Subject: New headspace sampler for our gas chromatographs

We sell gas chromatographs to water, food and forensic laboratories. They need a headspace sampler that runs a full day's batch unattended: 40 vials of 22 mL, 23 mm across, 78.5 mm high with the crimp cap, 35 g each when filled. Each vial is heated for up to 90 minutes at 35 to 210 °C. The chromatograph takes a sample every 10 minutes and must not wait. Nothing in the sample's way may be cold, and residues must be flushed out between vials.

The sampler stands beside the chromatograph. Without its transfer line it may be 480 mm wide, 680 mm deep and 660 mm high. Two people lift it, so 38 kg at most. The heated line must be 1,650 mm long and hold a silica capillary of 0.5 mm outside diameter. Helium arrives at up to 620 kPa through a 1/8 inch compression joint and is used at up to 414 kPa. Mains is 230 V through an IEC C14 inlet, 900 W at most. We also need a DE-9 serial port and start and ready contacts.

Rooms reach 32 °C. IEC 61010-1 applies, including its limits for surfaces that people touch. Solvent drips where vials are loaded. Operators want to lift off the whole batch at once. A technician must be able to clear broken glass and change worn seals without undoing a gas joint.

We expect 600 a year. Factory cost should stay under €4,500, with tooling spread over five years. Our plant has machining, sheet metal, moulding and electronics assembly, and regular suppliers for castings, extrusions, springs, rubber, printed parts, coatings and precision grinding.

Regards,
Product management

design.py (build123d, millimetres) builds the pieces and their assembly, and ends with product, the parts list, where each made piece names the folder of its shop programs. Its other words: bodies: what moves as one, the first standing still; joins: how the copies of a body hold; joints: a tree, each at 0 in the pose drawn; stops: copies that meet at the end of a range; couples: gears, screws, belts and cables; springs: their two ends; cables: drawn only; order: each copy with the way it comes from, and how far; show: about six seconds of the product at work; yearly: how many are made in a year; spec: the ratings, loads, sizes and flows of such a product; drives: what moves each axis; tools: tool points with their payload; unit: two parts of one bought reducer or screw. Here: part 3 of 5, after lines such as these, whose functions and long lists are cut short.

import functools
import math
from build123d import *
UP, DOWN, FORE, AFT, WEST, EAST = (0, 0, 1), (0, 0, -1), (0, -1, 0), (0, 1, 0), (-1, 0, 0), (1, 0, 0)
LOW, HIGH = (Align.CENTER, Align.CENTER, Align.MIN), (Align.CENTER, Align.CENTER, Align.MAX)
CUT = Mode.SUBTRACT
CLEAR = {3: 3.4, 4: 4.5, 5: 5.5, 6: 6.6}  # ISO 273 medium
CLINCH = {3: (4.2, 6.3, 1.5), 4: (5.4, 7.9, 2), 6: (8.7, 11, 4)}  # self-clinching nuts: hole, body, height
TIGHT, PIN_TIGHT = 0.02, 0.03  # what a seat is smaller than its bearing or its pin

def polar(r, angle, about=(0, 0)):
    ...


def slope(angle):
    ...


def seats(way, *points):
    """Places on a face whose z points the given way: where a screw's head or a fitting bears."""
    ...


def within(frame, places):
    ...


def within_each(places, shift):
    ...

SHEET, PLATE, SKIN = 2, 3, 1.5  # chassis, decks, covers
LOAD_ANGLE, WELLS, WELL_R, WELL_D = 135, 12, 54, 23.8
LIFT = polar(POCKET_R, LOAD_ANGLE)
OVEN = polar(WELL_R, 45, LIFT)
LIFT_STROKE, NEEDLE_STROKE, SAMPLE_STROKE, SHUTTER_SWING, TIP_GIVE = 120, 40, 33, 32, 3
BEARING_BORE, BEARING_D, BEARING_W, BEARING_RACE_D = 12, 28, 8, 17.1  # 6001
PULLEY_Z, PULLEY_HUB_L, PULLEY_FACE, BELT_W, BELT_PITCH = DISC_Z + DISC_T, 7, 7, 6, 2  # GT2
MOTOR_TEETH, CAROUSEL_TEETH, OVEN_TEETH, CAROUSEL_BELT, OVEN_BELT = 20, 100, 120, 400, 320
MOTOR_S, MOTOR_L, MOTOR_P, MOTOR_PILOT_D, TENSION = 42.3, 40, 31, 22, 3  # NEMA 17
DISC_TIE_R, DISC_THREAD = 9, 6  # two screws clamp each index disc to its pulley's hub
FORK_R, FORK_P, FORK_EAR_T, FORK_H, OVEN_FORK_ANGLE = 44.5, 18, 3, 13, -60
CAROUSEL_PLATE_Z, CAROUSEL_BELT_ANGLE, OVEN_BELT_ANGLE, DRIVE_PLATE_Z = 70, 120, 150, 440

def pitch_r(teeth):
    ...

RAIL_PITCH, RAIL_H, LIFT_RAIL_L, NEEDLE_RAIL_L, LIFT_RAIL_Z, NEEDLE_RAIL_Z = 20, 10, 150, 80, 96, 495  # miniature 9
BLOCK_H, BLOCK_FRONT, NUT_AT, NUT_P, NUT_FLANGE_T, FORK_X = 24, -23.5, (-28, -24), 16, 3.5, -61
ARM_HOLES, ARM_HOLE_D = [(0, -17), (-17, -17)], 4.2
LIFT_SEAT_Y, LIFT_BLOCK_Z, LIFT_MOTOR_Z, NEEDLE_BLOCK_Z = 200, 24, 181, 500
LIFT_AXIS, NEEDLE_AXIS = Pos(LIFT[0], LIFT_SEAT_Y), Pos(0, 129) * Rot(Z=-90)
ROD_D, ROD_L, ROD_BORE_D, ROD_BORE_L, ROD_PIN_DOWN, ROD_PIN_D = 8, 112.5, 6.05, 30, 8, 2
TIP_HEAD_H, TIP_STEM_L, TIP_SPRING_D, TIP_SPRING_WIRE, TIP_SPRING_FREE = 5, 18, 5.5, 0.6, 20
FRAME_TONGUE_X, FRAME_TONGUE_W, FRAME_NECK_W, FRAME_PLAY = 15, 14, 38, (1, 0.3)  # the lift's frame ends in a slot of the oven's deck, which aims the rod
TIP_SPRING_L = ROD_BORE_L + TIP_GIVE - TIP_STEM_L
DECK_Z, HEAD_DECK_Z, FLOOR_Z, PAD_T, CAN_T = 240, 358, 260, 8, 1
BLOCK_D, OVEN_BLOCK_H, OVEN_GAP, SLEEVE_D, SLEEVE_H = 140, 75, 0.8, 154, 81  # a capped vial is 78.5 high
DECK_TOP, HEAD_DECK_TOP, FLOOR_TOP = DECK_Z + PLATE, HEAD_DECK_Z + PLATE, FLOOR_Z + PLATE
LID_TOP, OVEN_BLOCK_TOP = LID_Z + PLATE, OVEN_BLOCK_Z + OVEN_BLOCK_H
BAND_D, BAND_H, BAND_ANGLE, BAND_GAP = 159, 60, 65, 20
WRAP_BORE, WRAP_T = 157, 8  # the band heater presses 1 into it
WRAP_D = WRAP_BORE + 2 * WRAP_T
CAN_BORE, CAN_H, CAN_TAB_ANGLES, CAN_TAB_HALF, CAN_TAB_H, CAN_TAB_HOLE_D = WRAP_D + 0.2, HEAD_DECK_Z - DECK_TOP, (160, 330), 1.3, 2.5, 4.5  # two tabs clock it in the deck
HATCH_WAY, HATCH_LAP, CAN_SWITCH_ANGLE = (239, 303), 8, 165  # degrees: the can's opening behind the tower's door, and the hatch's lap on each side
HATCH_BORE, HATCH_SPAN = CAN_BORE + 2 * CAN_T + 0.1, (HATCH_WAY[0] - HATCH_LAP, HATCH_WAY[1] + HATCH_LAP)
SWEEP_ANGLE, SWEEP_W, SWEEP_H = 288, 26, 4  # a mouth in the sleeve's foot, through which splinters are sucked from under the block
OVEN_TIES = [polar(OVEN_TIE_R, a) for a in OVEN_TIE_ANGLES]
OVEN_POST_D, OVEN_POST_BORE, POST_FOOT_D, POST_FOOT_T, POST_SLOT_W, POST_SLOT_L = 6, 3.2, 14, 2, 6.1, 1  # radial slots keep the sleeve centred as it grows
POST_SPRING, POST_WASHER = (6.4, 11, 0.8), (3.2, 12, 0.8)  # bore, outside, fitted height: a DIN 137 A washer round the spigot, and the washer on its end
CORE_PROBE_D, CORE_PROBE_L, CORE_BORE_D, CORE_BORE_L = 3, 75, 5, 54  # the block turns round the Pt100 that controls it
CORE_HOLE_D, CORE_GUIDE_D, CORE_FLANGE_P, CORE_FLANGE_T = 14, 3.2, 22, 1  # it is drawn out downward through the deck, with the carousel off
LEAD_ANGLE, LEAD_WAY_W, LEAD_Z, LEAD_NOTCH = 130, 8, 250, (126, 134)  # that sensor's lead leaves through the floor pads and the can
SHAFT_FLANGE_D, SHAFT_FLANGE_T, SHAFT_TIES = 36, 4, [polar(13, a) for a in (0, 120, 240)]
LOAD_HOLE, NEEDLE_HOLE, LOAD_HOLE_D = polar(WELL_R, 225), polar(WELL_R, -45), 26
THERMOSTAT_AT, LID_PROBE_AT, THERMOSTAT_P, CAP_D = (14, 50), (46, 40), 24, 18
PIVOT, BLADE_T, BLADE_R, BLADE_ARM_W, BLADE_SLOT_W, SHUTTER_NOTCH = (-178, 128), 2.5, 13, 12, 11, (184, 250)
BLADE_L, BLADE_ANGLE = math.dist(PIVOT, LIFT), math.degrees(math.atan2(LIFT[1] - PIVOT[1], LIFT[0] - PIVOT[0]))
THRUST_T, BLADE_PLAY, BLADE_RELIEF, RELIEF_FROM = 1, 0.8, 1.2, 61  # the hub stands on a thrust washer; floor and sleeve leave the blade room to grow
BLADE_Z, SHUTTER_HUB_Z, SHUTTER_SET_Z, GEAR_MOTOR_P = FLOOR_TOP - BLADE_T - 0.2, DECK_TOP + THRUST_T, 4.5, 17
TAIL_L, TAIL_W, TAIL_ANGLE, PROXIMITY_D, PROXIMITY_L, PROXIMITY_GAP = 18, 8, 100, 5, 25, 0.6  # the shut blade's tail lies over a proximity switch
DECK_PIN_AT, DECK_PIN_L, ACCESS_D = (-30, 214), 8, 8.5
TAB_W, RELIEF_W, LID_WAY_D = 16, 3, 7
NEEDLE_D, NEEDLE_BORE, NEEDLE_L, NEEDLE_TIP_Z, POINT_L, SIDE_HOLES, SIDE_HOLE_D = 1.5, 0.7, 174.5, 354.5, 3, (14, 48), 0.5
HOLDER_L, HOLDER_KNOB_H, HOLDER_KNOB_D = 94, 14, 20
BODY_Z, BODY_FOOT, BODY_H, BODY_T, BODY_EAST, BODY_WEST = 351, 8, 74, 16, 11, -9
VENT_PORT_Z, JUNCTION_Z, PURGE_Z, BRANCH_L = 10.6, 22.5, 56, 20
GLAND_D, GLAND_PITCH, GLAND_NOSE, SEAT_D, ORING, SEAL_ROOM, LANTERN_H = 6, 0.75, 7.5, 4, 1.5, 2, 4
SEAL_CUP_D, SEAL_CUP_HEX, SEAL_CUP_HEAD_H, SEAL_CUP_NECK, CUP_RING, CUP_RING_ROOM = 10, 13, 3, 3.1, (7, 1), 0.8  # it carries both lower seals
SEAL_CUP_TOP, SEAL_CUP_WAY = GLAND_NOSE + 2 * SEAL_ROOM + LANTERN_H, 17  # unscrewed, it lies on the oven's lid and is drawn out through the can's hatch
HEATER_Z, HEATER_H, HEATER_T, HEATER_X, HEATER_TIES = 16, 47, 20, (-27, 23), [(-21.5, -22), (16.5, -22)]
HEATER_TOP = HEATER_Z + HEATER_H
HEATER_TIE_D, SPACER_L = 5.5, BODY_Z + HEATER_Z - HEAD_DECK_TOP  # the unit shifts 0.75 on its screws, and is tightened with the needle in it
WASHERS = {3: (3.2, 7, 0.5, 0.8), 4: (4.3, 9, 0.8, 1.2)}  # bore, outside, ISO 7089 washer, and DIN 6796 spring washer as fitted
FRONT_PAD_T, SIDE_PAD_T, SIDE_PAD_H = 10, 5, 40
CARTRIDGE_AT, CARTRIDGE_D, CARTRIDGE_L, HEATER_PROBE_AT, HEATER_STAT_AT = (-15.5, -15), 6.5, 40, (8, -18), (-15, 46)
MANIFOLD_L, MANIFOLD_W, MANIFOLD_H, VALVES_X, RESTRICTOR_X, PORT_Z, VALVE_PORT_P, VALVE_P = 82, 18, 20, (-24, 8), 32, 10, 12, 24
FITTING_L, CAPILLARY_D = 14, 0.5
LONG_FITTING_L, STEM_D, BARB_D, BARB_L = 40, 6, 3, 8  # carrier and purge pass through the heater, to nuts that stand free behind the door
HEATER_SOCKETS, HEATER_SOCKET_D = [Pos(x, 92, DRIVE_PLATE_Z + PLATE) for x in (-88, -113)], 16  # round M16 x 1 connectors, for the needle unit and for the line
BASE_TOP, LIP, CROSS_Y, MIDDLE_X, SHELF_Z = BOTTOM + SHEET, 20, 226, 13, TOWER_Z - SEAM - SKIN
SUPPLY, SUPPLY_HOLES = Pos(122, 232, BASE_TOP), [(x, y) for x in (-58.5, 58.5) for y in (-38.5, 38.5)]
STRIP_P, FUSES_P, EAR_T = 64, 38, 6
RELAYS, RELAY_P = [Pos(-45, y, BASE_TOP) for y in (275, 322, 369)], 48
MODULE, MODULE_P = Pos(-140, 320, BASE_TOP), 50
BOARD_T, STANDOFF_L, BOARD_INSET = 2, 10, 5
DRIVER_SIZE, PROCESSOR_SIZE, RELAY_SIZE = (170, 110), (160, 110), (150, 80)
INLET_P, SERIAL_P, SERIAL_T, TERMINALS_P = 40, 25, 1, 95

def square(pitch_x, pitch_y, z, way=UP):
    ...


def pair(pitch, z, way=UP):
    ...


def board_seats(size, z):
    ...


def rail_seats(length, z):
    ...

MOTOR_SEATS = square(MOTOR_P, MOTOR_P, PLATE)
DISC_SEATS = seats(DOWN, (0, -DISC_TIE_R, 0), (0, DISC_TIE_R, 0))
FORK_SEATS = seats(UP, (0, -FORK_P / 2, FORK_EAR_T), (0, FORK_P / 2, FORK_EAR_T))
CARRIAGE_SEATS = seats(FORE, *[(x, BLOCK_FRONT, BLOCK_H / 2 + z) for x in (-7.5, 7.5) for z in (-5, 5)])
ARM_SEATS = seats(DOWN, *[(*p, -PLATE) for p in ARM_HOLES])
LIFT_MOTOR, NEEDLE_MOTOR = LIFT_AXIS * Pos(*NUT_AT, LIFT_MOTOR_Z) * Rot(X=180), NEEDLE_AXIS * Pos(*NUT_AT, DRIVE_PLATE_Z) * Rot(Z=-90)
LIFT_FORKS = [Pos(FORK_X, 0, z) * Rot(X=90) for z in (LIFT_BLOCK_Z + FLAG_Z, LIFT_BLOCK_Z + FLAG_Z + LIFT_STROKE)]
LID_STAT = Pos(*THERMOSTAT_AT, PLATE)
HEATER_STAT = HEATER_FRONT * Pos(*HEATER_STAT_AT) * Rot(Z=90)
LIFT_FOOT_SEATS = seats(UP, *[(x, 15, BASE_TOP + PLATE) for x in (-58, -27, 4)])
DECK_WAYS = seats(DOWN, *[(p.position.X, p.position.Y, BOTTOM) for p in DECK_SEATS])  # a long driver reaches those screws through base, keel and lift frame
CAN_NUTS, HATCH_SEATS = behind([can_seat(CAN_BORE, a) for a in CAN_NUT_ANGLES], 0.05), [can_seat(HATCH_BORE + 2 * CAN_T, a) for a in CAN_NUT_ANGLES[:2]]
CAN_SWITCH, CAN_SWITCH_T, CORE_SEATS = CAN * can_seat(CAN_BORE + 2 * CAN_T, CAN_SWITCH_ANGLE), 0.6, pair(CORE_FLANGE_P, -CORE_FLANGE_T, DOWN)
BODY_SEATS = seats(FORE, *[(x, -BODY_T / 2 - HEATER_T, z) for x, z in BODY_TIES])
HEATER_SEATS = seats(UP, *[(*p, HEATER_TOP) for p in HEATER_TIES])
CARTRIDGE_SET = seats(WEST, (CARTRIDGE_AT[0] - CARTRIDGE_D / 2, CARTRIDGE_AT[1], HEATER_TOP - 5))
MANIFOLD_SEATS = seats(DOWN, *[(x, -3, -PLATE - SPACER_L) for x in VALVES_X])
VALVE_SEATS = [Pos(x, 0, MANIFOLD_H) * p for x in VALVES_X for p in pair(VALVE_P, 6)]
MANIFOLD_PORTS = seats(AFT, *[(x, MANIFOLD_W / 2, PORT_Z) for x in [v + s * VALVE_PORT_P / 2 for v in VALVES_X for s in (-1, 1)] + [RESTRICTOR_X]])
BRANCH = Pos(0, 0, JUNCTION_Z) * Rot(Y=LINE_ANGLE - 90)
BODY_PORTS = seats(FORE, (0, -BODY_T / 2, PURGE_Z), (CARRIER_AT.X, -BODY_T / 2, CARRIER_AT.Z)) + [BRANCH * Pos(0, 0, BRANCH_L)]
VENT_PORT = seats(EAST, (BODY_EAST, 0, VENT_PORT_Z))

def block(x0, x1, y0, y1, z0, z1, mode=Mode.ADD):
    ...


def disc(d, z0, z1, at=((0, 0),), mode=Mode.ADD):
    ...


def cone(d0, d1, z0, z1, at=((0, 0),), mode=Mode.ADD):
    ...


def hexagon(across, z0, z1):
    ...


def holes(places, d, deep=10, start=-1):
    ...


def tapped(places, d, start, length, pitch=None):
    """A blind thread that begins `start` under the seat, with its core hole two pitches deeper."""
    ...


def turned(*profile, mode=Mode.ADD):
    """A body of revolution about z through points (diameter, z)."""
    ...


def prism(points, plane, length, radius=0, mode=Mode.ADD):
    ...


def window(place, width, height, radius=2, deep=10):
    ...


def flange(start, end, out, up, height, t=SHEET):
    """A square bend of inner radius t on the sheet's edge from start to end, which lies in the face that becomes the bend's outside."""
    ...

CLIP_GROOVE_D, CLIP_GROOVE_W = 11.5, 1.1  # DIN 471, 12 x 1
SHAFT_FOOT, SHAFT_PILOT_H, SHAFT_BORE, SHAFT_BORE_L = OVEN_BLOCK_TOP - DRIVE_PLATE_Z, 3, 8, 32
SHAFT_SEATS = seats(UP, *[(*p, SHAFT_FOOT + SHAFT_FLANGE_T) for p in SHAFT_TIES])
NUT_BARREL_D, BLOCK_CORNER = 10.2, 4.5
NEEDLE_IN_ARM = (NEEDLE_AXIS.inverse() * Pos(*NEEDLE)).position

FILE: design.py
def arm(point, hole):
    with BuildPart() as plate:
        with BuildSketch(Plane.XY.offset(-PLATE)) as plan:
            with BuildLine():
                Polyline((point[0] + 9, -RAIL_H - 0.5), (point[0] + 9, point[1] - 9), (point[0] - 9, point[1] - 9), (-23, -22), (-23, -RAIL_H - 0.5), close=True)
            make_face()
            fillet(plan.vertices(), 3)
        extrude(amount=PLATE)
        holes(ARM_SEATS, ARM_HOLE_D)
        holes(seats(UP, (*point, 0)), hole)
    return plate.part


def make_lift_arm():
    return arm((0, LIFT[1] - LIFT_SEAT_Y), CLEAR[4])


def make_needle_arm():
    return arm((NEEDLE_IN_ARM.X, NEEDLE_IN_ARM.Y), CLINCH[6][0])


def make_lift_frame():
    """Held at foot and top: a degree of error in the foot's bend moves the raised tip by less than 0.5, and the shutter leaves it 1.5."""
    low, high, shoulder, top = BASE_TOP + 2 * PLATE, LIFT_MOTOR_Z - 2 * PLATE, DECK_Z - 1, DECK_TOP - 0.5
    (n0, n1), (t0, t1) = [(FRAME_TONGUE_X - w / 2, FRAME_TONGUE_X + w / 2) for w in (FRAME_NECK_W, FRAME_TONGUE_W)]
    tongue = [(n1, shoulder), (t1, shoulder), (t1, top - 1), (t1 - 1, top), (t0 + 1, top), (t0, top - 1), (t0, shoulder), (n0, shoulder)]
    relief = [(n0, high - RELIEF_W), (n0 - RELIEF_W, high - RELIEF_W), (n0 - RELIEF_W, high)]
    with BuildPart() as frame:
        prism([(-68, low), (14, low), (14, high - 40), (n1, high - 20), *tongue, *relief, (-68, high)], Plane.XZ.offset(-PLATE), PLATE)
        flange((-68, 0, low), (14, 0, low), DOWN, AFT, 22, PLATE)
        flange((NUT_AT[0] - 22, PLATE, high), (NUT_AT[0] + 21, PLATE, high), UP, FORE, PLATE - NUT_AT[1] + 21, PLATE)
        holes(LIFT_FOOT_SEATS, CLEAR[4])
        holes(within(LIFT_AXIS.inverse(), DECK_WAYS[:1]), ACCESS_D, 6)
        holes(rail_seats(LIFT_RAIL_L, LIFT_RAIL_Z) + [f * p for f in LIFT_FORKS for p in FORK_SEATS], 3)
        holes(within(LIFT_AXIS.inverse() * LIFT_MOTOR, MOTOR_SEATS), CLEAR[3])
        holes(seats(UP, (*NUT_AT, LIFT_MOTOR_Z)), MOTOR_PILOT_D + 0.2)
    return frame.part


ROD_PIN_SEAT = seats(EAST, (ROD_D / 2, 0, ROD_L - ROD_PIN_DOWN))


def make_lift_rod():
    with BuildPart() as rod:
        disc(ROD_D, 0, ROD_L)
        chamfer(rod.edges().filter_by(GeomType.CIRCLE), 0.3)
        disc(ROD_BORE_D, ROD_L - ROD_BORE_L, ROD_L, mode=CUT)
        tapped(seats(DOWN, (0, 0, 0)), 4, 0, 9)
        holes(ROD_PIN_SEAT, ROD_PIN_D - TIGHT)
    return rod.part


TIP_STEM_D, TIP_SLOT_W, TIP_SLOT_L = 5.8, 2.2, TIP_GIVE + 2.6  # PTFE swells 0.15 in the oven's heat
TIP_SLOT_Z = -TIP_GIVE - ROD_PIN_DOWN - ROD_PIN_D / 2


def make_lift_tip():  # origin under its head
    with BuildPart() as tip:
        turned((0, -TIP_STEM_L), (TIP_STEM_D - 0.6, -TIP_STEM_L), (TIP_STEM_D, 0.3 - TIP_STEM_L), (TIP_STEM_D, 0), (ROD_D, 0), (ROD_D, TIP_HEAD_H - 0.6), (ROD_D - 1.2, TIP_HEAD_H), (0, TIP_HEAD_H))
        with BuildSketch(Plane.YZ):
            with Locations((0, TIP_SLOT_Z)):
                SlotOverall(TIP_SLOT_L, TIP_SLOT_W, 90, align=(Align.MIN, Align.CENTER))
        extrude(amount=ROD_D, both=True, mode=CUT)
    return tip.part


def make_tip_spring():
    with BuildPart() as spring:
        disc(TIP_SPRING_D, 0, TIP_SPRING_L)
        disc(TIP_SPRING_D - 2 * TIP_SPRING_WIRE, 0, TIP_SPRING_L, mode=CUT)
    return spring.part

# ---- Oven, on its own axis
WELL_PLACES = [polar(WELL_R, 15 + k * 360 / WELLS) for k in range(WELLS)]
BLOCK_TIES = within(Pos(0, 0, OVEN_BLOCK_H - SHAFT_FOOT) * Rot(Z=OVEN_BELT_ANGLE), SHAFT_SEATS)
RELIEF_ANGLE = sum(SHUTTER_NOTCH) / 2
SLEEVE_TIES = seats(UP, *[(*p, SLEEVE_H) for p in OVEN_TIES]) + seats(DOWN, *[(*p, 0) for p in OVEN_TIES])


def make_oven_block():
    with BuildPart() as drum:
        disc(BLOCK_D, 0, OVEN_BLOCK_H)
        chamfer(drum.edges().filter_by(GeomType.CIRCLE), 0.5)
        disc(WELL_D, 0, OVEN_BLOCK_H, WELL_PLACES, CUT)
        cone(WELL_D + 2, WELL_D, 0, 1, WELL_PLACES, CUT)
        disc(BEARING_BORE, OVEN_BLOCK_H - SHAFT_PILOT_H - 1, OVEN_BLOCK_H, mode=CUT)
        disc(CORE_BORE_D, 0, CORE_BORE_L, mode=CUT)
        tapped(BLOCK_TIES, 4, SHAFT_FLANGE_T, 10)
    return drum.part


def make_heater_sleeve():
    bore = BLOCK_D + 2 * OVEN_GAP
    with BuildPart() as sleeve:
        disc(SLEEVE_D, 0, SLEEVE_H)
        disc(bore, 0, SLEEVE_H, mode=CUT)
        chamfer(sleeve.edges().filter_by(GeomType.CIRCLE), 0.5)
        with Locations(Rot(Z=RELIEF_ANGLE) * Pos(RELIEF_FROM, 0)):  # the shutter swings under it
            Box(SLEEVE_D, SLEEVE_D, BLADE_RELIEF, align=(Align.MIN, Align.CENTER, Align.MIN), mode=CUT)
        with Locations(Rot(Z=SWEEP_ANGLE)):
            Box(SLEEVE_D, SWEEP_W, SWEEP_H, align=(Align.MIN, Align.CENTER, Align.MIN), mode=CUT)
        tapped(SLEEVE_TIES, 3, 0, 10)
    return sleeve.part


def make_oven_floor():
    pivot = (PIVOT[0] - OVEN[0], PIVOT[1] - OVEN[1])
    with BuildPart() as floor:
        with BuildSketch():
            Circle(SLEEVE_D / 2)
            with Locations(*OVEN_TIES):
                Circle(CLEAR[3] / 2, mode=CUT)
            Circle(CORE_GUIDE_D / 2, mode=CUT)
            with Locations(Pos(*pivot) * Rot(Z=BLADE_ANGLE)):  # the room that the shutter sweeps
                SlotArc(Edge.make_circle(BLADE_L, start_angle=-SHUTTER_SWING, end_angle=0), 2 * (BLADE_R + BLADE_PLAY), mode=CUT)
                Polygon((0, BLADE_ARM_W / 2), (BLADE_L, BLADE_ARM_W / 2), polar(BLADE_L, -SHUTTER_SWING), align=None, mode=CUT)
        extrude(amount=PLATE)
    return floor.part


def make_oven_lid():
    with BuildPart() as lid:
        with BuildSketch():
            Circle(SLEEVE_D / 2)
            Circle(SHAFT_FLANGE_D / 2 + 2, mode=CUT)
            with Locations(*OVEN_TIES):
                Circle(CLEAR[3] / 2, mode=CUT)
            with Locations(NEEDLE_HOLE):
                Circle(2.5, mode=CUT)
        extrude(amount=PLATE)
        holes(within(LID_STAT, pair(THERMOSTAT_P, 0)), 3)
        holes(seats(UP, (*LID_PROBE_AT, PLATE)), 4)
    return lid.part


def make_oven_post():
    """Thin stainless steel: it neither creeps nor lets much heat through.

    Its screw clamps the spigot's end, not the deck: a spring washer holds the foot down with about 100 N, and it slides 0.3 as the sleeve grows.
    """
    low, high = -PLATE - POST_SPRING[2], FLOOR_Z - DECK_TOP
    with BuildPart() as tube:
        turned((OVEN_POST_BORE, low), (OVEN_POST_D - 0.4, low), (OVEN_POST_D, low + 0.2), (OVEN_POST_D, 0), (POST_FOOT_D - 0.6, 0), (POST_FOOT_D, 0.3), (POST_FOOT_D, POST_FOOT_T),
               (OVEN_POST_D, POST_FOOT_T), (OVEN_POST_D, high), (OVEN_POST_BORE, high))
    return tube.part


# All pads and wraps are needled glass-fibre felt, 550 C, 0.045 W/mK, with its size baked out
def make_floor_pad():
    with BuildPart() as pad:
        with BuildSketch():
            Circle(WRAP_D / 2)
            with Locations(*OVEN_TIES):
                Circle(POST_FOOT_D / 2 + 0.5, mode=CUT)
            with Locations(LOAD_HOLE):
                Circle(LOAD_HOLE_D / 2 + 1, mode=CUT)
            Circle(CORE_HOLE_D / 2, mode=CUT)
            Rectangle(WRAP_D, LEAD_WAY_W, LEAD_ANGLE, align=(Align.MIN, Align.CENTER), mode=CUT)
        extrude(amount=PAD_T)
    return pad.part


def make_lid_pad():
    with BuildPart() as pad:
        with BuildSketch():
            Circle(SLEEVE_D / 2)
            Circle(SHAFT_FLANGE_D / 2 + 2, mode=CUT)
            with Locations(*[(p[0] * 1.05, p[1] * 1.05) for p in OVEN_TIES]):
                Circle(8, mode=CUT)
            with Locations((NEEDLE_HOLE[0], NEEDLE_HOLE[1] - SLEEVE_D / 4)):  # the seal cup's way out
                SlotCenterToCenter(SLEEVE_D / 2, SEAL_CUP_WAY, 90, mode=CUT)
            with Locations(THERMOSTAT_AT):
                SlotOverall(34, 21, mode=CUT)
            with Locations(LID_PROBE_AT):
                Circle(4.5, mode=CUT)
        extrude(amount=PAD_T)
    return pad.part


def shell(inner_d, wall, height, span, notches=()):
    """A sheet that is rolled from one angle to another, with notches (from, to, height) in its lower edge."""
    with BuildPart() as ring:
        with BuildSketch(Plane.XZ.rotated((0, 0, span[0]))) as section:
            with Locations((inner_d / 2, 0)):
                Rectangle(wall, height, align=Align.MIN)
        revolve(section.sketch, Axis.Z, (span[1] - span[0]) % 360)
        for start, end, high in notches:
            prism([(0, 0), polar(200, start), polar(200, end)], Plane.XY, high, mode=CUT)
    return ring.part


WRAP_Z, NOTCH_TOP, HATCH_PLAY = DECK_TOP + 2 * PAD_T, FLOOR_TOP + 3, 0.5
WRAP_H, WRAP_NOTCHES = LID_TOP + PAD_T - WRAP_Z, [(*SHUTTER_NOTCH, NOTCH_TOP - WRAP_Z)]
WRAP = (WRAP_BORE, WRAP_T, WRAP_H, (BAND_ANGLE + BAND_GAP / 2, HATCH_WAY[0]), WRAP_NOTCHES)  # from the heater's clamp to the hatch
SIDE_WRAP = (WRAP_BORE, WRAP_T, WRAP_H, (HATCH_WAY[1], BAND_ANGLE - BAND_GAP / 2), [])
HATCH_WRAP = (HATCH_BORE - 2 * WRAP_T - 0.2, WRAP_T, WRAP_H, (HATCH_WAY[0] + 0.5, HATCH_WAY[1] - 0.5), WRAP_NOTCHES)
CAN_SHELL = (CAN_BORE, CAN_T, CAN_H, HATCH_WAY[::-1], [(*LEAD_NOTCH, LEAD_Z + 5 - DECK_TOP), (*SHUTTER_NOTCH, NOTCH_TOP - DECK_TOP)])
HATCH_SHELL = (HATCH_BORE, CAN_T, CAN_H - 2 * HATCH_PLAY, HATCH_SPAN, [(*SHUTTER_NOTCH, NOTCH_TOP - DECK_TOP - HATCH_PLAY)])
CAN_TABS = [(a - CAN_TAB_HALF, a + CAN_TAB_HALF) for a in CAN_TAB_ANGLES]


def make_wrap():
    return shell(*WRAP)


def make_side_wrap():
    return shell(*SIDE_WRAP)


def make_hatch_wrap():
    return shell(*HATCH_WRAP)


def make_oven_can():
    """Aluminium, anodised black like its hatch: it spreads its heat all round, and sheds it by radiation and to the air that the tower's fan draws past it.

    Should it overheat, a switch on it stops all heaters at 105 C.
    """
    with BuildPart() as can:
        add(shell(*CAN_SHELL))
        with Locations((0, 0, -CAN_TAB_H)):
            add([shell(CAN_BORE, CAN_T, CAN_TAB_H, span) for span in CAN_TABS])
        holes(CAN_NUTS, CLINCH[3][0], PLATE)
    return can.part


def make_can_hatch():
    """It bares the sleeve's cleaning mouth and the needle's seal cup."""
    with BuildPart() as hatch:
        add(shell(*HATCH_SHELL))
        holes(within(Pos(0, 0, -HATCH_PLAY), HATCH_SEATS), CLEAR[3], PLATE)
    return hatch.part


SHUTTER_HUB_D, SHUTTER_SPIGOT_D, GEAR_SHAFT_D, GEAR_SHAFT_L = 10, 6, 4, 12


def make_shutter():  # origin on its pivot, +x toward the lift
    with BuildPart() as blade:
        with BuildSketch():
            Circle(BLADE_ARM_W / 2)
            Rectangle(BLADE_L, BLADE_ARM_W, align=(Align.MIN, Align.CENTER))
            with Locations((BLADE_L, 0)):
                Circle(BLADE_R)
            with Locations(polar(TAIL_L / 2, TAIL_ANGLE - BLADE_ANGLE)):
                SlotCenterToCenter(TAIL_L, TAIL_W, TAIL_ANGLE - BLADE_ANGLE)
            SlotArc(Edge.make_circle(BLADE_L, start_angle=0, end_angle=20), BLADE_SLOT_W, mode=CUT)  # it closes round the raised rod
            Circle(SHUTTER_SPIGOT_D / 2 + 0.05, mode=CUT)
        extrude(amount=BLADE_T)
    return blade.part


SHUTTER_HUB_H, SHUTTER_BORE_L = BLADE_Z - SHUTTER_HUB_Z, DECK_Z + GEAR_SHAFT_L + 1 - SHUTTER_HUB_Z
SHUTTER_SET_SEAT = seats(WEST, (-SHUTTER_HUB_D / 2, 0, SHUTTER_SET_Z))


def make_shutter_hub():
    top, bore = SHUTTER_HUB_H, SHUTTER_BORE_L
    with BuildPart() as hub:
        turned((GEAR_SHAFT_D, 0), (SHUTTER_HUB_D - 0.6, 0), (SHUTTER_HUB_D, 0.3), (SHUTTER_HUB_D, top), (SHUTTER_SPIGOT_D, top), (SHUTTER_SPIGOT_D, top + BLADE_T - 0.3), (SHUTTER_SPIGOT_D - 0.6, top + BLADE_T), (0, top + BLADE_T), (0, bore), (GEAR_SHAFT_D, bore))
        holes(SHUTTER_SET_SEAT, 3, SHUTTER_HUB_D / 2 - 0.5)
    return hub.part


# ---- Needle unit
# Standby: both side holes lie between the upper seals, where the purge sweeps them. Sampling: the lower one is in the vial.
# Vent: the upper one lies at the lantern ring, which is open to the vent outlet and shut off from the carrier gas.
# Tube and plug are hard drawn (600 MPa) and stay so: point, plug and collar are laser-welded all round, and the seams polished flush.
POINT_SHANK, GROOVE_D, SHANK_D, PLUG_Z, TUBE_END = 9, 1.3, NEEDLE_BORE - 0.04, SIDE_HOLES[1] + 1, SIDE_HOLES[1] + 5
GROOVES = [[(NEEDLE_D, z - 0.9), (GROOVE_D, z - 0.5), (GROOVE_D, z + 0.5), (NEEDLE_D, z + 0.9)] for z in SIDE_HOLES]  # sloped, so that they spare the O-rings
SIDE_SEATS = seats(WEST, *[(-GROOVE_D / 2, 0, z) for z in SIDE_HOLES])


def make_needle():  # origin at the tip of its point
    with BuildPart() as needle:
        turned((NEEDLE_BORE, POINT_L), (NEEDLE_D, POINT_L), *GROOVES[0], *GROOVES[1], (NEEDLE_D, TUBE_END), (NEEDLE_BORE, TUBE_END))
        holes(SIDE_SEATS, SIDE_HOLE_D, GROOVE_D / 2)
    return needle.part


def make_needle_point():
    with BuildPart() as point:
        turned((0, 0), (0.1, 0), (NEEDLE_D, POINT_L), (SHANK_D, POINT_L), (SHANK_D, POINT_L + POINT_SHANK), (0, POINT_L + POINT_SHANK))
    return point.part


def make_needle_plug():
    """The needle's solid shank. Its weld shuts the tube 5 above the upper hole, inside the heated body, so that no sample reaches the cold end."""
    with BuildPart() as wire:
        turned((0, PLUG_Z), (SHANK_D, PLUG_Z), (SHANK_D, TUBE_END), (NEEDLE_D, TUBE_END), (NEEDLE_D, NEEDLE_L), (0, NEEDLE_L))
    return wire.part


HOLDER_THREAD, HOLDER_SPIGOT_D, HOLDER_D, KNOB_BORE = 9, 6.04, 11, 6  # the spigot is knurled
SOCKET_D, SOCKET_Z, COLLAR_L = 3.2, NEEDLE_TIP_Z + NEEDLE_L - NEEDLE_BLOCK_Z, 6
COLLAR_D, COLLAR_BORE = SOCKET_D - 0.08, NEEDLE_D + 0.05
HOLDER_SET_SEAT = seats(FORE, (0, -HOLDER_D / 2, SOCKET_Z - COLLAR_L / 2))


def make_needle_collar():  # in the needle's frame
    with BuildPart() as collar:
        turned((COLLAR_BORE, NEEDLE_L - COLLAR_L), (COLLAR_D, NEEDLE_L - COLLAR_L), (COLLAR_D, NEEDLE_L - 0.3), (COLLAR_D - 0.6, NEEDLE_L), (COLLAR_BORE, NEEDLE_L))
    return collar.part


def make_needle_holder():  # origin at the shoulder that seats on the arm
    """It grips only the collar, at the bottom of a wide bore: at full stroke 55 mm of needle are free, and follow the glands by 0.5 at 145 MPa and 1.8 N."""
    socket, neck = SOCKET_Z, HOLDER_L - HOLDER_KNOB_H
    with BuildPart() as holder:
        turned((SOCKET_D, -HOLDER_THREAD), (4.6, -HOLDER_THREAD), (6, 0.7 - HOLDER_THREAD), (6, -1.5), (4.6, -1.5), (4.6, 0), (HOLDER_D, 0), (HOLDER_D, neck), (HOLDER_SPIGOT_D, neck),
               (HOLDER_SPIGOT_D, HOLDER_L - 0.5), (HOLDER_SPIGOT_D - 1, HOLDER_L), (0, HOLDER_L), (0, socket), (SOCKET_D, socket))
        holes(HOLDER_SET_SEAT, 3, HOLDER_D / 2)
    return holder.part


def make_needle_knob():
    with BuildPart() as knob:
        disc(HOLDER_KNOB_D, 0, HOLDER_KNOB_H)
        chamfer(knob.edges().filter_by(GeomType.CIRCLE), 1)
        disc(KNOB_BORE, 0, HOLDER_KNOB_H, mode=CUT)
    return knob.part


PORT_D, PORT_L, PASSAGE_D, GLAND_L, NEEDLE_WAY, BODY_THREAD = 5, 4, 1, 5.5, 2, 10
BODY_ENDS, GLAND_DEEP, PORT_REACHES = seats(DOWN, (0, 0, BODY_FOOT)) + seats(UP, (0, 0, BODY_H)), GLAND_NOSE + SEAL_ROOM, (BODY_T / 2, BODY_T / 2, BRANCH_L)
CUP_SEAT_L, CUP_THREAD_L, VENT_RING_D, BARB_THREAD = SEAL_CUP_TOP - BODY_FOOT, 6.35, SEAL_CUP_D + 0.4, 3


def make_needle_body():  # origin on the needle's axis, 4 above the oven's lid
    a, b = (BRANCH * Pos(-8, 0, BRANCH_L)).position, (BRANCH * Pos(0, 0, BRANCH_L)).position
    top = a.Z + (BODY_WEST - a.X) * (b.Z - a.Z) / (b.X - a.X)
    with BuildPart() as body:
        with BuildSketch(Plane.XZ.offset(-BODY_T / 2)) as side:
            with BuildLine():
                Polyline((BODY_EAST, BODY_FOOT), (BODY_EAST, BODY_H), (BODY_WEST, BODY_H), (BODY_WEST, top), (a.X, a.Z), (a.X, BODY_FOOT), close=True)
            make_face()
            fillet([v for v in side.vertices() if abs(v.X - BODY_WEST) < 0.01 and v.Y < BODY_H - 1], 5)
        extrude(amount=BODY_T)
        for d, deep in ((VENT_RING_D, SEAL_CUP_NECK), (SEAL_CUP_D, CUP_THREAD_L), (SEAL_CUP_D - GLAND_PITCH, CUP_SEAT_L), (NEEDLE_WAY, BODY_H)):
            holes(BODY_ENDS[:1], d, deep)
        tapped(BODY_ENDS[1:], GLAND_D, 0, GLAND_L, GLAND_PITCH)
        holes(BODY_ENDS[1:], SEAT_D, GLAND_DEEP)
        tapped(BODY_PORTS, PORT_D, 0, PORT_L)
        for port, reach in zip(BODY_PORTS, PORT_REACHES):
            holes([port], PASSAGE_D, reach)
        tapped(VENT_PORT, BARB_D, 0, BARB_THREAD)
        holes(VENT_PORT, PASSAGE_D, BODY_EAST - VENT_RING_D / 2 + 1)
        tapped(BODY_SEATS, 3, HEATER_T, BODY_THREAD)
    return body.part


GLAND_HEX, GLAND_HEAD_H, GLAND_BORE = 8, 3, 1.7


def make_seal_holder():  # origin under its head, nose toward +z
    root = GLAND_D - 1.6 * GLAND_PITCH
    with BuildPart() as holder:
        hexagon(GLAND_HEX, -GLAND_HEAD_H, 0)
        turned((0, 0), (root, 0), (root, 1.5), (GLAND_D, 1.5), (GLAND_D, 4.4), (root, 5), (SEAT_D - 0.1, 5), (SEAT_D - 0.1, GLAND_NOSE), (0, GLAND_NOSE))
        disc(GLAND_BORE, -GLAND_HEAD_H, GLAND_NOSE, mode=CUT)
    return holder.part


SEAL_CUP_ROOT, SEAL_CUP_RIM, CUP_THREAD_END = SEAL_CUP_D - 1.6 * GLAND_PITCH, SEAL_CUP_TOP - 0.1, BODY_FOOT + CUP_THREAD_L - GLAND_PITCH
CUP_VENT_SEAT = seats(EAST, (SEAL_CUP_ROOT / 2, 0, VENT_PORT_Z))


def make_seal_cup():  # in the needle body's frame
    """The rings and the lantern are changed in it on the bench. Its neck leads the vent round to the port, and a ring on its nose shuts off the carrier gas."""
    head, neck, step, nose = BODY_FOOT - SEAL_CUP_HEAD_H, BODY_FOOT + SEAL_CUP_NECK, SEAL_CUP_TOP - CUP_RING_ROOM, CUP_RING[0] - 0.2
    with BuildPart() as cup:
        hexagon(SEAL_CUP_HEX, head, BODY_FOOT)
        turned((0, BODY_FOOT), (SEAL_CUP_ROOT, BODY_FOOT), (SEAL_CUP_ROOT, neck), (SEAL_CUP_D, neck), (SEAL_CUP_D, CUP_THREAD_END - 0.6), (SEAL_CUP_ROOT, CUP_THREAD_END), (SEAL_CUP_ROOT, step),
               (nose, step), (nose, SEAL_CUP_RIM), (0, SEAL_CUP_RIM))
        turned((0, head), (GLAND_BORE, head), (GLAND_BORE, GLAND_NOSE), (SEAT_D, GLAND_NOSE), (SEAT_D, SEAL_CUP_RIM - 0.35), (SEAT_D + 0.7, SEAL_CUP_RIM), (0, SEAL_CUP_RIM), mode=CUT)
        holes(CUP_VENT_SEAT, PASSAGE_D, SEAL_CUP_ROOT / 2)
    return cup.part


LANTERN_D, LANTERN_BORE, LANTERN_RIM = SEAT_D - 0.1, 1.8, 0.6
LANTERN_SEAT = seats(EAST, (LANTERN_D / 2, 0, LANTERN_H / 2))


def make_lantern_ring():
    d = LANTERN_D
    with BuildPart() as ring:
        turned((LANTERN_BORE, 0), (d, 0), (d, LANTERN_RIM), (3.4, LANTERN_RIM), (3.4, LANTERN_H - LANTERN_RIM), (d, LANTERN_H - LANTERN_RIM), (d, LANTERN_H), (LANTERN_BORE, LANTERN_H))
        holes(LANTERN_SEAT, PASSAGE_D, d)
    return ring.part


CARTRIDGE_SEAT, HEATER_PROBE_SEAT = seats(UP, (*CARTRIDGE_AT, HEATER_TOP)), seats(UP, (*HEATER_PROBE_AT, HEATER_TOP))
HEATER_STAT_SEATS, CARTRIDGE_WALL = within(HEATER_STAT, pair(THERMOSTAT_P, 0)), CARTRIDGE_AT[0] - CARTRIDGE_D / 2 - HEATER_X[0]
STEM_WAYS, STEM_WAY_D = within_each(BODY_PORTS[:2], Pos(0, 0, HEATER_T)), STEM_D + 0.5


def make_heater_block():  # in the needle body's frame
    with BuildPart() as heater:
        block(*HEATER_X, -BODY_T / 2 - HEATER_T, -BODY_T / 2, HEATER_Z, HEATER_TOP)
        holes(CARTRIDGE_SEAT, CARTRIDGE_D, CARTRIDGE_L)
        tapped(HEATER_PROBE_SEAT, 4, 0, 7)
        holes(CARTRIDGE_SET, 3, 1, -CARTRIDGE_WALL)
        holes(BODY_SEATS, CLEAR[3], HEATER_T)
        holes(STEM_WAYS, STEM_WAY_D, HEATER_T)
        holes(HEATER_SEATS, HEATER_TIE_D, HEATER_H)
        tapped(HEATER_STAT_SEATS, 3, 0, 6)
    return heater.part


def make_front_pad():
    """Lagging on the heater block's front; the screws' heads sink into it."""
    with BuildPart() as pad:
        with BuildSketch():
            with Locations((sum(HEATER_X) / 2, HEATER_Z)):
                RectangleRounded(HEATER_X[1] - HEATER_X[0] + 2 * SIDE_PAD_T, HEATER_H + SIDE_PAD_T, 2, align=(Align.CENTER, Align.MIN))
            with Locations(HEATER_STAT_AT):
                Circle(CAP_D / 2, mode=CUT)
            with Locations(*[(p.position.X, p.position.Z) for p in STEM_WAYS]):
                Circle(4.7, mode=CUT)
        extrude(amount=FRONT_PAD_T)
    return pad.part


def make_side_pad():
    """Lagging on the heater block's ends, and between the needle body and the needle's motor."""
    with BuildPart() as pad:
        with BuildSketch():
            RectangleRounded(HEATER_T, SIDE_PAD_H, 2)
        extrude(amount=SIDE_PAD_T)
    return pad.part


RESTRICTOR_SEAT, CHANNEL_D = Pos(RESTRICTOR_X, 0, MANIFOLD_H), 1.5
RISERS = seats(UP, *[(p.position.X, 0, MANIFOLD_H) for p in MANIFOLD_PORTS])


def make_manifold():
    with BuildPart() as manifold:
        Box(MANIFOLD_L, MANIFOLD_W, MANIFOLD_H, align=LOW)
        tapped(MANIFOLD_PORTS + [RESTRICTOR_SEAT], PORT_D, 0, PORT_L)
        holes(MANIFOLD_PORTS, CHANNEL_D, MANIFOLD_W / 2 + CHANNEL_D)
        holes(RISERS, CHANNEL_D, MANIFOLD_H - PORT_Z)
        tapped(VALVE_SEATS, 3, 6, 5)
        tapped(MANIFOLD_SEATS, 4, PLATE + SPACER_L, 6.5)
    return manifold.part


# ---- Boards, bare
def board(size):
    with BuildPart() as pcb:
        with BuildSketch():
            RectangleRounded(*size, 2)
        extrude(amount=BOARD_T)
        holes(board_seats(size, BOARD_T), 3.2)
    return pcb.part


def make_driver_board():
    return board(DRIVER_SIZE)


def make_processor_board():
    return board(PROCESSOR_SIZE)


def make_relay_board():
    return board(RELAY_SIZE)


def make_stepper():
    """NEMA 17, 40 long: flange on z = 0, plug toward -y."""
    with BuildPart() as motor:
        Box(MOTOR_S, MOTOR_S, MOTOR_L, align=HIGH)
        chamfer(motor.edges().filter_by(Axis.Z), 4.5)
        disc(MOTOR_PILOT_D, 0, 2)
        disc(26, 4 - MOTOR_L, -4, mode=CUT)
        disc(8.2, -5, 2, mode=CUT)
        block(-8, 8, -MOTOR_S / 2 - 5, -MOTOR_S / 2, 1 - MOTOR_L, 8 - MOTOR_L)
        holes(square(MOTOR_P, MOTOR_P, 0), 3, 4.5)
    return motor.part


def rotor(d, length):
    with BuildPart() as shaft:
        disc(25.6, 4.2 - MOTOR_L, -4.2)
        disc(8, -4.2, 1.5)
        disc(d, 0, length)
        chamfer(shaft.edges().filter_by(GeomType.CIRCLE).sort_by(Axis.Z)[-1], 0.4)
    return shaft.part


def make_stepper_rotor():
    with BuildPart() as shaft:
        add(rotor(5, 24))
        block(2, 5, -5, 5, 9, 24, CUT)
    return shaft.part


def make_lead_nut():
    """Tr8 flange nut; the flange's seating face lies on z = 0."""
    with BuildPart() as nut:
        disc(22, 0, NUT_FLANGE_T)
        disc(NUT_BARREL_D, NUT_FLANGE_T - 15, 0)
        disc(8, -15, NUT_FLANGE_T, mode=CUT)
        disc(3.5, 0, NUT_FLANGE_T, [polar(NUT_P / 2, a) for a in (45, 135, 225, 315)], CUT)
    return nut.part


GEAR_MOTOR_L = 64


def make_gear_motor():
    with BuildPart() as motor:
        turned((GEAR_SHAFT_D + 0.1, 2.5), (7, 2.5), (7, 0), (25, 0), (25, -23), (24.4, -23), (24.4, -54), (23, -54), (23, -GEAR_MOTOR_L), (0, -GEAR_MOTOR_L), (0, -6), (GEAR_SHAFT_D + 0.1, -6))
        holes(pair(GEAR_MOTOR_P, 0), 3, 4)
    return motor.part


def make_gear_motor_shaft():
    with BuildPart() as shaft:
        disc(GEAR_SHAFT_D, -5.9, GEAR_SHAFT_L)
        block(-3, -1.5, -3, 3, 4, GEAR_SHAFT_L, CUT)
    return shaft.part


BELT_Z = PULLEY_Z + PULLEY_HUB_L + 1 + PULLEY_FACE / 2


def wrap_angle(teeth, c):
    """Where the belt leaves the large pulley, from the line of centres."""
    return 90 - math.degrees(math.asin((pitch_r(teeth) - pitch_r(MOTOR_TEETH)) / c))


def pulley(teeth, bore, hub_d, screw, phase):
    """GT2, flanged; the hub's end lies on z = 0 and its set screw points along x."""
    r, top = pitch_r(teeth) - 0.254, PULLEY_HUB_L + PULLEY_FACE + 2
    with BuildPart() as wheel:
        with BuildSketch(Plane.XY.offset(PULLEY_HUB_L + 1)):
            Circle(r)
            with PolarLocations(r, teeth, phase):
                Circle(0.75, mode=CUT)
        extrude(amount=PULLEY_FACE)
        disc(2 * r + 3.8, PULLEY_HUB_L, PULLEY_HUB_L + 1)
        disc(2 * r + 3.8, top - 1, top)
        disc(hub_d, 0, PULLEY_HUB_L)
        disc(bore, 0, top, mode=CUT)
        holes(seats(EAST, (hub_d / 2, 0, PULLEY_HUB_L / 2)), screw, hub_d / 2)
    return wheel.part


def belt(teeth, length, c):
    """GT2 round the large pulley at the origin and the motor's at x = c."""
    big, small, leave = pitch_r(teeth), pitch_r(MOTOR_TEETH), wrap_angle(teeth, c)
    run, round_small = c * math.sin(math.radians(leave)), small * math.radians(2 * leave)

    def at(s, h):
        if s < run:
            return polar(s, leave - 90, polar(big + h, leave))
        if s < run + round_small:
            return polar(small + h, leave - math.degrees((s - run) / small), (c, 0))
        if s < 2 * run + round_small:
            return polar(s - run - round_small, 270 - leave, polar(small + h, -leave, (c, 0)))
        return polar(big + h, -leave - math.degrees((s - 2 * run - round_small) / big))

    with BuildPart() as loop:
        with BuildSketch(Plane.XY.offset(BELT_Z - BELT_W / 2)):
            with BuildLine():
                back = [polar(big + 0.38, leave), polar(small + 0.38, leave, (c, 0)), polar(small + 0.38, -leave, (c, 0)), polar(big + 0.38, -leave)]
                Line(*back[:2])
                ThreePointArc(back[1], (c + small + 0.38, 0), back[2])
                Line(*back[2:])
                ThreePointArc(back[3], (-big - 0.38, 0), back[0])
            make_face()
            Polygon(*[at((k + 0.5) * BELT_PITCH + u, h) for k in range(length // BELT_PITCH) for u, h in ((-0.62, -0.25), (-0.25, -0.9), (0.25, -0.9), (0.62, -0.25))][::-1], align=None, mode=CUT)
        extrude(amount=BELT_W)
    return loop.part


def big_pulley(teeth, c):
    with BuildPart() as wheel:
        add(pulley(teeth, BEARING_BORE, 24, 4, wrap_angle(teeth, c) + 180 / teeth))
        holes(DISC_SEATS, 3, DISC_THREAD)
    return wheel.part


def motor_phase(teeth, c):
    """The turn of the motor's pulley at which its grooves take the belt's teeth."""
    leave = wrap_angle(teeth, c)
    return leave - (BELT_PITCH / 2 - c * math.sin(math.radians(leave))) % BELT_PITCH * 360 / (MOTOR_TEETH * BELT_PITCH)


def rail_section(play, length):
    w, n, h = 4.5 + play, 3.7 + play, 6.5 + play
    half = [(w, play), (w, -2.9), (n, -3.8), (n, -4.4), (w, -5.2), (w, -h)]
    return half + [(-x, y) for x, y in half[::-1]], Plane.XY.offset(-length / 2), length


def rail(length):
    with BuildPart() as bar:
        prism(*rail_section(0, length))
        holes(rail_seats(length, 0), 3.5)
        holes(rail_seats(length, 0), 6, 0, -4)
    return bar.part


def make_carriage():
    with BuildPart() as carriage:
        block(-10, 10, -RAIL_H, -2, -9.45, 9.45)
        block(-9.7, 9.7, 0.4 - RAIL_H, -2, -14.45, 14.45)
        prism(*rail_section(0.05, 30), mode=CUT)
        holes(within(Pos(0, 0, -BLOCK_H / 2), CARRIAGE_SEATS), 3, -RAIL_H - BLOCK_FRONT + 3)
    return carriage.part


def ring(inner, outer, height):
    with BuildPart() as tube:
        disc(outer, 0, height)
        disc(inner, 0, height, mode=CUT)
    return tube.part


def spring_washer(d):
    """DIN 6796, on its plain washer; it is drawn flat, at its fitted height."""
    bore, outside, under, height = WASHERS[d]
    with BuildPart() as washer:
        disc(outside, under, under + height)
        disc(bore, under, under + height, mode=CUT)
    return washer.part


def clinch_nut(d):
    hole, body, height = CLINCH[d]
    with BuildPart() as clinch:
        turned((d, -0.9), (hole, -0.9), (hole, 0), (body, 0), (body, height), (d, height))
    return clinch.part


def stud(d, z0, z1):
    with BuildPart() as rod:
        disc(d, z0, z1)
        chamfer(rod.edges().filter_by(GeomType.CIRCLE).sort_by(lambda e: abs(e.center().Z))[-1], d / 10)
    return rod.part


def make_circlip():
    with BuildPart() as clip:
        with BuildSketch():
            with Locations((-0.3, 0)):
                Circle(7.3)
            with Locations((7.3, 0)):
                RectangleRounded(3.6, 8, 1)
            Circle(CLIP_GROOVE_D / 2, mode=CUT)
            Rectangle(12, 1.2, align=(Align.MIN, Align.CENTER), mode=CUT)
            with Locations((7.4, 2.2), (7.4, -2.2)):
                Circle(0.85, mode=CUT)
        extrude(amount=1)
    return clip.part


def make_fork():
    """A slotted optical switch: its ears lie on z = 0, its slot opens toward +x."""
    with BuildPart() as fork:
        block(-3.5, 3.5, -12.5, 12.5, 0, FORK_EAR_T)
        block(-3.5, 12.5, -3.5, 3.5, 0, FORK_H)
        block(3.5, 12.5, -3.5, 3.5, 4, 9, CUT)
        block(-3.5, 1.5, -3.5, 3.5, FORK_H, FORK_H + 5)
        holes(FORK_SEATS, CLEAR[3])
    return fork.part


def make_vial_sensor():
    with BuildPart() as sensor:
        block(-3.5, 3.5, -12.5, 12.5, 0, FORK_EAR_T)
        block(-8, 4, -5, 5, 0, 13)
        holes(seats(EAST, (4, -2.2, 9.5), (4, 2.2, 9.5)), 3, 1)
        holes(FORK_SEATS, CLEAR[3])
    return sensor.part


def make_proximity_switch():  # its face lies on z = 0
    with BuildPart() as switch:
        turned((0, 0), (PROXIMITY_D - 0.6, 0), (PROXIMITY_D, -0.3), (PROXIMITY_D, -PROXIMITY_L), (0, -PROXIMITY_L))
    return switch.part


BAND_Z = FLOOR_TOP + 9


def make_band_heater():
    with BuildPart() as band:
        add(ring(SLEEVE_D, BAND_D, BAND_H))
        block(BAND_D / 2 - 1.5, WRAP_D / 2 - 1.5, -11, 11, 0, BAND_H)  # its clamp and terminal box
    return band.part


def make_thermostat():
    with BuildPart() as switch:
        with BuildSketch():
            SlotOverall(32, 8)
            Circle(9.7)
        extrude(amount=0.9)
        disc(15, 0, 13)
        disc(3, 13, 23)  # the reset pin
        for x in (-6, 6):
            block(x - 0.4, x + 0.4, -3.15, 3.15, 13, 22)
        holes(pair(THERMOSTAT_P, 0.9), CLEAR[3])
    return switch.part


CAP_WIRES = seats(AFT, (-4, CAP_D / 2, 18), (4, CAP_D / 2, 18))


def make_terminal_cap():  # in its cut-out's frame
    """It grips the cut-out's body and both wires; the reset pin is pressed through its crown."""
    with BuildPart() as cap:
        turned((14.7, 7), (CAP_D, 7), (CAP_D, 24), (CAP_D - 2, 25), (0, 25), (0, 23.5), (14.7, 23.5))
        holes(CAP_WIRES, 2.4, 5)
    return cap.part


def make_can_switch():
    """A bimetal switch in a ring lug; its leads leave toward +x."""
    with BuildPart() as switch:
        disc(7, 0, CAN_SWITCH_T)
        block(0, 6, -2.5, 2.5, 0, CAN_SWITCH_T)
        block(6, 26, -3.8, 3.8, 0, 3.8)
        disc(3.2, 0, CAN_SWITCH_T, mode=CUT)
    return switch.part


def make_probe():
    with BuildPart() as probe:
        disc(4, -4, 0)
        hexagon(7, 0, 5)
        disc(4, 5, 14)
    return probe.part


def make_core_probe():
    """Its flange lies under the deck and its sheath in a guide hole of the oven's floor; the lead leaves above the deck, toward +x."""
    with BuildPart() as probe:
        with BuildSketch():
            SlotOverall(CORE_FLANGE_P + 7, 7)
            Circle(CORE_HOLE_D / 2 + 1)
        extrude(amount=-CORE_FLANGE_T)
        disc(8, 0, LEAD_Z - DECK_Z + 3)
        disc(CORE_PROBE_D, 0, CORE_PROBE_L)
        holes(CORE_SEATS, CLEAR[3], CORE_FLANGE_T)
    return probe.part

def make_cartridge():
    with BuildPart() as rod:
        disc(CARTRIDGE_D, -CARTRIDGE_L, 0)
        chamfer(rod.edges().filter_by(GeomType.CIRCLE).sort_by(Axis.Z)[0], 0.3)
    return rod.part


def make_fitting(grips=1.7):
    """M5 to 1/16 inch tube, with its nut and a ferrule of this bore."""
    with BuildPart() as fitting:
        disc(PORT_D, 0.5 - PORT_L, 0)
        hexagon(8, 0, 4)
        disc(6, 4, 7)
        hexagon(8, 7, FITTING_L)
        disc(PASSAGE_D, -PORT_L, 6, mode=CUT)
        disc(grips, 6, FITTING_L, mode=CUT)
    return fitting.part


def make_long_fitting():
    with BuildPart() as fitting:
        disc(PORT_D, 0.5 - PORT_L, 0)
        disc(STEM_D, 0, LONG_FITTING_L - 7)
        hexagon(8, HEATER_T + 5, LONG_FITTING_L - 8)
        hexagon(8, LONG_FITTING_L - 7, LONG_FITTING_L)
        disc(PASSAGE_D, -PORT_L, LONG_FITTING_L - 8, mode=CUT)
        disc(1.7, LONG_FITTING_L - 8, LONG_FITTING_L, mode=CUT)
    return fitting.part


def make_barb():
    with BuildPart() as barb:
        turned((0, 0.8 - BARB_THREAD), (BARB_D, 0.8 - BARB_THREAD), (BARB_D, 0), (1.9, 0), (1.9, BARB_L - 2.5), (2.4, BARB_L - 2.5), (1.6, BARB_L), (0, BARB_L))
        hexagon(4.5, 0, 3)
        disc(PASSAGE_D, -BARB_THREAD, BARB_L, mode=CUT)
    return barb.part


RESTRICTOR_OUTLET = seats(FORE, (0, -13, 6))[0]


def make_restrictor():
    with BuildPart() as valve:
        disc(PORT_D, 0.5 - PORT_L, 0)
        hexagon(9, 0, 12)
        disc(4, 12, 18)
        disc(8, 18, 23)
        with Locations(RESTRICTOR_OUTLET):
            Cylinder(3.5, 12, align=HIGH)
        disc(PASSAGE_D, -PORT_L, 6, mode=CUT)
        holes([RESTRICTOR_OUTLET], 1.7, 13.5)
    return valve.part


def make_valve():
    with BuildPart() as valve:
        block(-15, 15, -7.5, 7.5, 0, 6)
        disc(15, 6, 32)
        disc(1.5, 0, 3, [(-VALVE_PORT_P / 2, 0), (VALVE_PORT_P / 2, 0)], CUT)
        holes(pair(VALVE_P, 6), CLEAR[3])
    return valve.part


MODULE_H, MODULE_PORTS = 70, seats(UP, (-18, 0, 70), (18, 0, 70))


def make_pressure_module():
    with BuildPart() as module:
        block(-32, 32, -22, 22, 0, MODULE_H)
        block(32, 36, -8, 8, 46, 54)
        holes(MODULE_PORTS, PORT_D, PORT_L)
        holes(pair(MODULE_P, 0, DOWN), 4, 8)
    return module.part


UNION_THREAD = 8


def make_union():
    """Bulkhead union, 1/8 inch compression outside."""
    with BuildPart() as union:
        hexagon(12, 0, 4)
        disc(UNION_THREAD, -14, 5)
        hexagon(11, 5, 11)
        hexagon(6, -22, -14)
        disc(1.7, -22, 11, mode=CUT)
        disc(3.2, 3, 11, mode=CUT)
    return union.part


def nut(d, across, height):
    with BuildPart() as hex_nut:
        hexagon(across, 0, height)
        disc(d, 0, height, mode=CUT)
    return hex_nut.part


def make_lock_nut():
    with BuildPart() as lock_nut:
        hexagon(7, 0, 3.2)
        cone(6.6, 5.6, 3.2, 5)
        disc(4, 0, 5, mode=CUT)
    return lock_nut.part


def make_inlet():
    with BuildPart() as inlet:
        with BuildSketch():
            RectangleRounded(31, 51.5, 2)
            SlotOverall(50, 10)
        extrude(amount=3)
        with BuildSketch():
            RectangleRounded(27.1, 47.1, 2.3)
        extrude(amount=-24)
        prism([(-12.3, -21.8), (12.3, -21.8), (12.3, -10.2), (7.3, -5.2), (-7.3, -5.2), (-12.3, -10.2)], Plane.XY.offset(-13.5), 17, mode=CUT)
        for x, y in ((-7, -15.5), (7, -15.5), (0, -11.5)):
            block(x - 1, x + 1, y - 2, y + 2, -14, 1.5)
        window(Pos(0, 0.3, 3), 24, 8, 1, 0.6)  # fuse drawer
        prism([(-8.8, 3), (8.8, 3), (8.8, 4), (0, 4), (-8.8, 6.6)], Plane.XZ.offset(-20.3), 12.6)  # rocker
        for x, y in ((0, -11.5), (-4, 17.5), (4, 17.5)):
            block(x - 0.4, x + 0.4, y - 2.4, y + 2.4, -32, -24)
        holes(pair(INLET_P, 3), CLEAR[3])
    return inlet.part


def socket(pitch, width, height, ways):
    with BuildPart() as body:
        with BuildSketch():
            RectangleRounded(pitch + 8, height + 3, 1.5)
        extrude(amount=3)
        with BuildSketch(Plane.XY.offset(-12)):
            RectangleRounded(width, height, 2)
        extrude(amount=20)
        with Locations((0, 0, 8)):
            with GridLocations(*ways):
                Cylinder(ways[0] / 4, 5, align=HIGH, mode=CUT)
        holes(pair(pitch, 3), CLEAR[3])
    return body.part


def d_shell(width, height, z0, z1):
    """The D of a D-sub shell, whose sides lean by 10 degrees."""
    short = width / 2 - height * slope(10)
    prism([(-short, -height / 2), (short, -height / 2), (width / 2, height / 2), (-width / 2, height / 2)], Plane.XY.offset(z0), z1 - z0, 2.5)


def make_serial_socket():
    """DE-9 to IEC 60807-3, shell size E."""
    with BuildPart() as body:
        with BuildSketch():
            RectangleRounded(30.8, 12.5, 1)
        extrude(amount=SERIAL_T)
        d_shell(20, 10.7, -4.5, 0)
        d_shell(17.1, 7.9, SERIAL_T, SERIAL_T + 6)
        block(-7, 7, -2.5, 2.5, -9, -4.5)
        with Locations(*[(2.77 * (k - (n - 1) / 2), y, SERIAL_T + 6) for n, y in ((5, 1.42), (4, -1.42)) for k in range(n)]):
            Cylinder(0.6, 5, align=HIGH, mode=CUT)
        holes(pair(SERIAL_P, SERIAL_T), 3.1)
    return body.part


JACK_STUD_L = 6.5


def make_jack_post():
    with BuildPart() as post:
        hexagon(4.75, 0, 5)
        disc(3, -JACK_STUD_L, 0)
        disc(2.85, 1, 5, mode=CUT)  # 4-40 UNC, for the cable's screws
    return post.part


SOCKET_FLANGE_T, SOCKET_NOSE, SOCKET_BACK, SOCKET_CUPS, PLUG_L = 2, 7.5, 9, 13, 36


def make_heater_socket():
    with BuildPart() as body:
        disc(HEATER_SOCKET_D, -SOCKET_BACK, SOCKET_NOSE)
        disc(19, 0, SOCKET_FLANGE_T)
        disc(10, -SOCKET_CUPS, -SOCKET_BACK)
        disc(12.2, SOCKET_FLANGE_T, SOCKET_NOSE, mode=CUT)
    return body.part


def make_heater_plug():  # in its socket's frame
    with BuildPart() as body:
        turned((0, 2.5), (12, 2.5), (12, SOCKET_NOSE), (HEATER_SOCKET_D, SOCKET_NOSE), (HEATER_SOCKET_D, 2.5), (18.5, 2.5), (18.5, 11), (15, 11), (15, 22), (11.5, 27), (11.5, PLUG_L), (8, PLUG_L), (8, 28), (0, 28))
    return body.part


def make_supply():
    """Enclosed supply, 159 x 97 x 30, with its terminals at +x."""
    with BuildPart() as supply:
        block(-79.5, 62.5, -48.5, 48.5, 0, 30)
        block(62.5, 79.5, -48.5, 48.5, 0, 1.5)
        block(62.5, 77.5, -46, 22, 0, 17)
        for k in range(8):
            block(62.5, 77.5, k * 9.5 - 46, k * 9.5 - 44.5, 0, 25)
        with Locations((-8.5, 0, 30)):
            with GridLocations(16, 16, 8, 5):
                Cylinder(4, 1, align=HIGH, mode=CUT)
        disc(3, 0, 4, SUPPLY_HOLES, CUT)
    return supply.part


TRANSFORMER_H = 58


def make_transformer():
    with BuildPart() as toroid:
        disc(108, 0, TRANSFORMER_H)
        fillet(toroid.edges().filter_by(GeomType.CIRCLE), 12)
        disc(34, TRANSFORMER_H - 4, TRANSFORMER_H, mode=CUT)
        disc(6, 0, 14, mode=CUT)
    return toroid.part


def make_relay():
    with BuildPart() as relay:
        block(-30, 30, -22.5, 22.5, 0, 23)
        for x in (-1, 1):
            block(x * 18, x * 30, -5.5, 5.5, 4, 23, CUT)
        with Locations((0, 0, 23)):
            with GridLocations(44, 28, 2, 2):
                Cylinder(4, 2, align=LOW)
        holes(pair(RELAY_P, 4), CLEAR[4])
    return relay.part


def make_terminal_strip():
    with BuildPart() as strip:
        block(-37, 37, -11, 11, 0, EAR_T)
        block(-27, 27, -11, 11, EAR_T, 16)
        with Locations((0, 0, 16)):
            with GridLocations(9, 11, 6, 2):
                Cylinder(2.5, 2, align=HIGH, mode=CUT)
        holes(pair(STRIP_P, EAR_T), CLEAR[3])
    return strip.part


def make_fuse_block():
    with BuildPart() as holder:
        block(-23, 23, -10, 10, 0, EAR_T)
        for y in (-5, 5):
            block(-15, 15, y - 4.5, y + 4.5, EAR_T, 12)
            block(-11, 11, y - 3.5, y + 3.5, 12, 20)
        holes(pair(FUSES_P, EAR_T), CLEAR[3])
    return holder.part


def p_clip(d, band, width, reach):
    with BuildPart() as clip:
        with BuildSketch(Plane.XZ):
            Rectangle(reach + width / 2, 2 * band, align=(Align.MIN, Align.MIN))
            with Locations((0, d / 2 + band)):
                Circle(d / 2 + band)
                Circle(d / 2, mode=CUT)
        extrude(amount=width / 2, both=True)
        holes(seats(UP, (reach, 0, 2 * band)), 0.44 * width)
    return clip.part


def fan(side, deep, pitch, screw):
    with BuildPart() as unit:
        with BuildSketch():
            RectangleRounded(side, side, side / 20)
            Circle(side / 2 - 1.5, mode=CUT)
        extrude(amount=deep)
        disc(0.44 * side, 0.5, deep - 0.5)
        with Locations((0, 0, deep - 1.5)):
            with PolarLocations(side / 3 + 0.4, 4, 45):
                Box(side / 3, 2.5, 2)
        with Locations((0, 0, deep / 2 - 1)):
            with PolarLocations(side / 3 - 1, 7):
                Box(0.27 * side, deep * 0.75, 0.8, rotation=(40, 0, 0))
        holes(square(pitch, pitch, deep), CLEAR[screw], deep)
    return unit.part
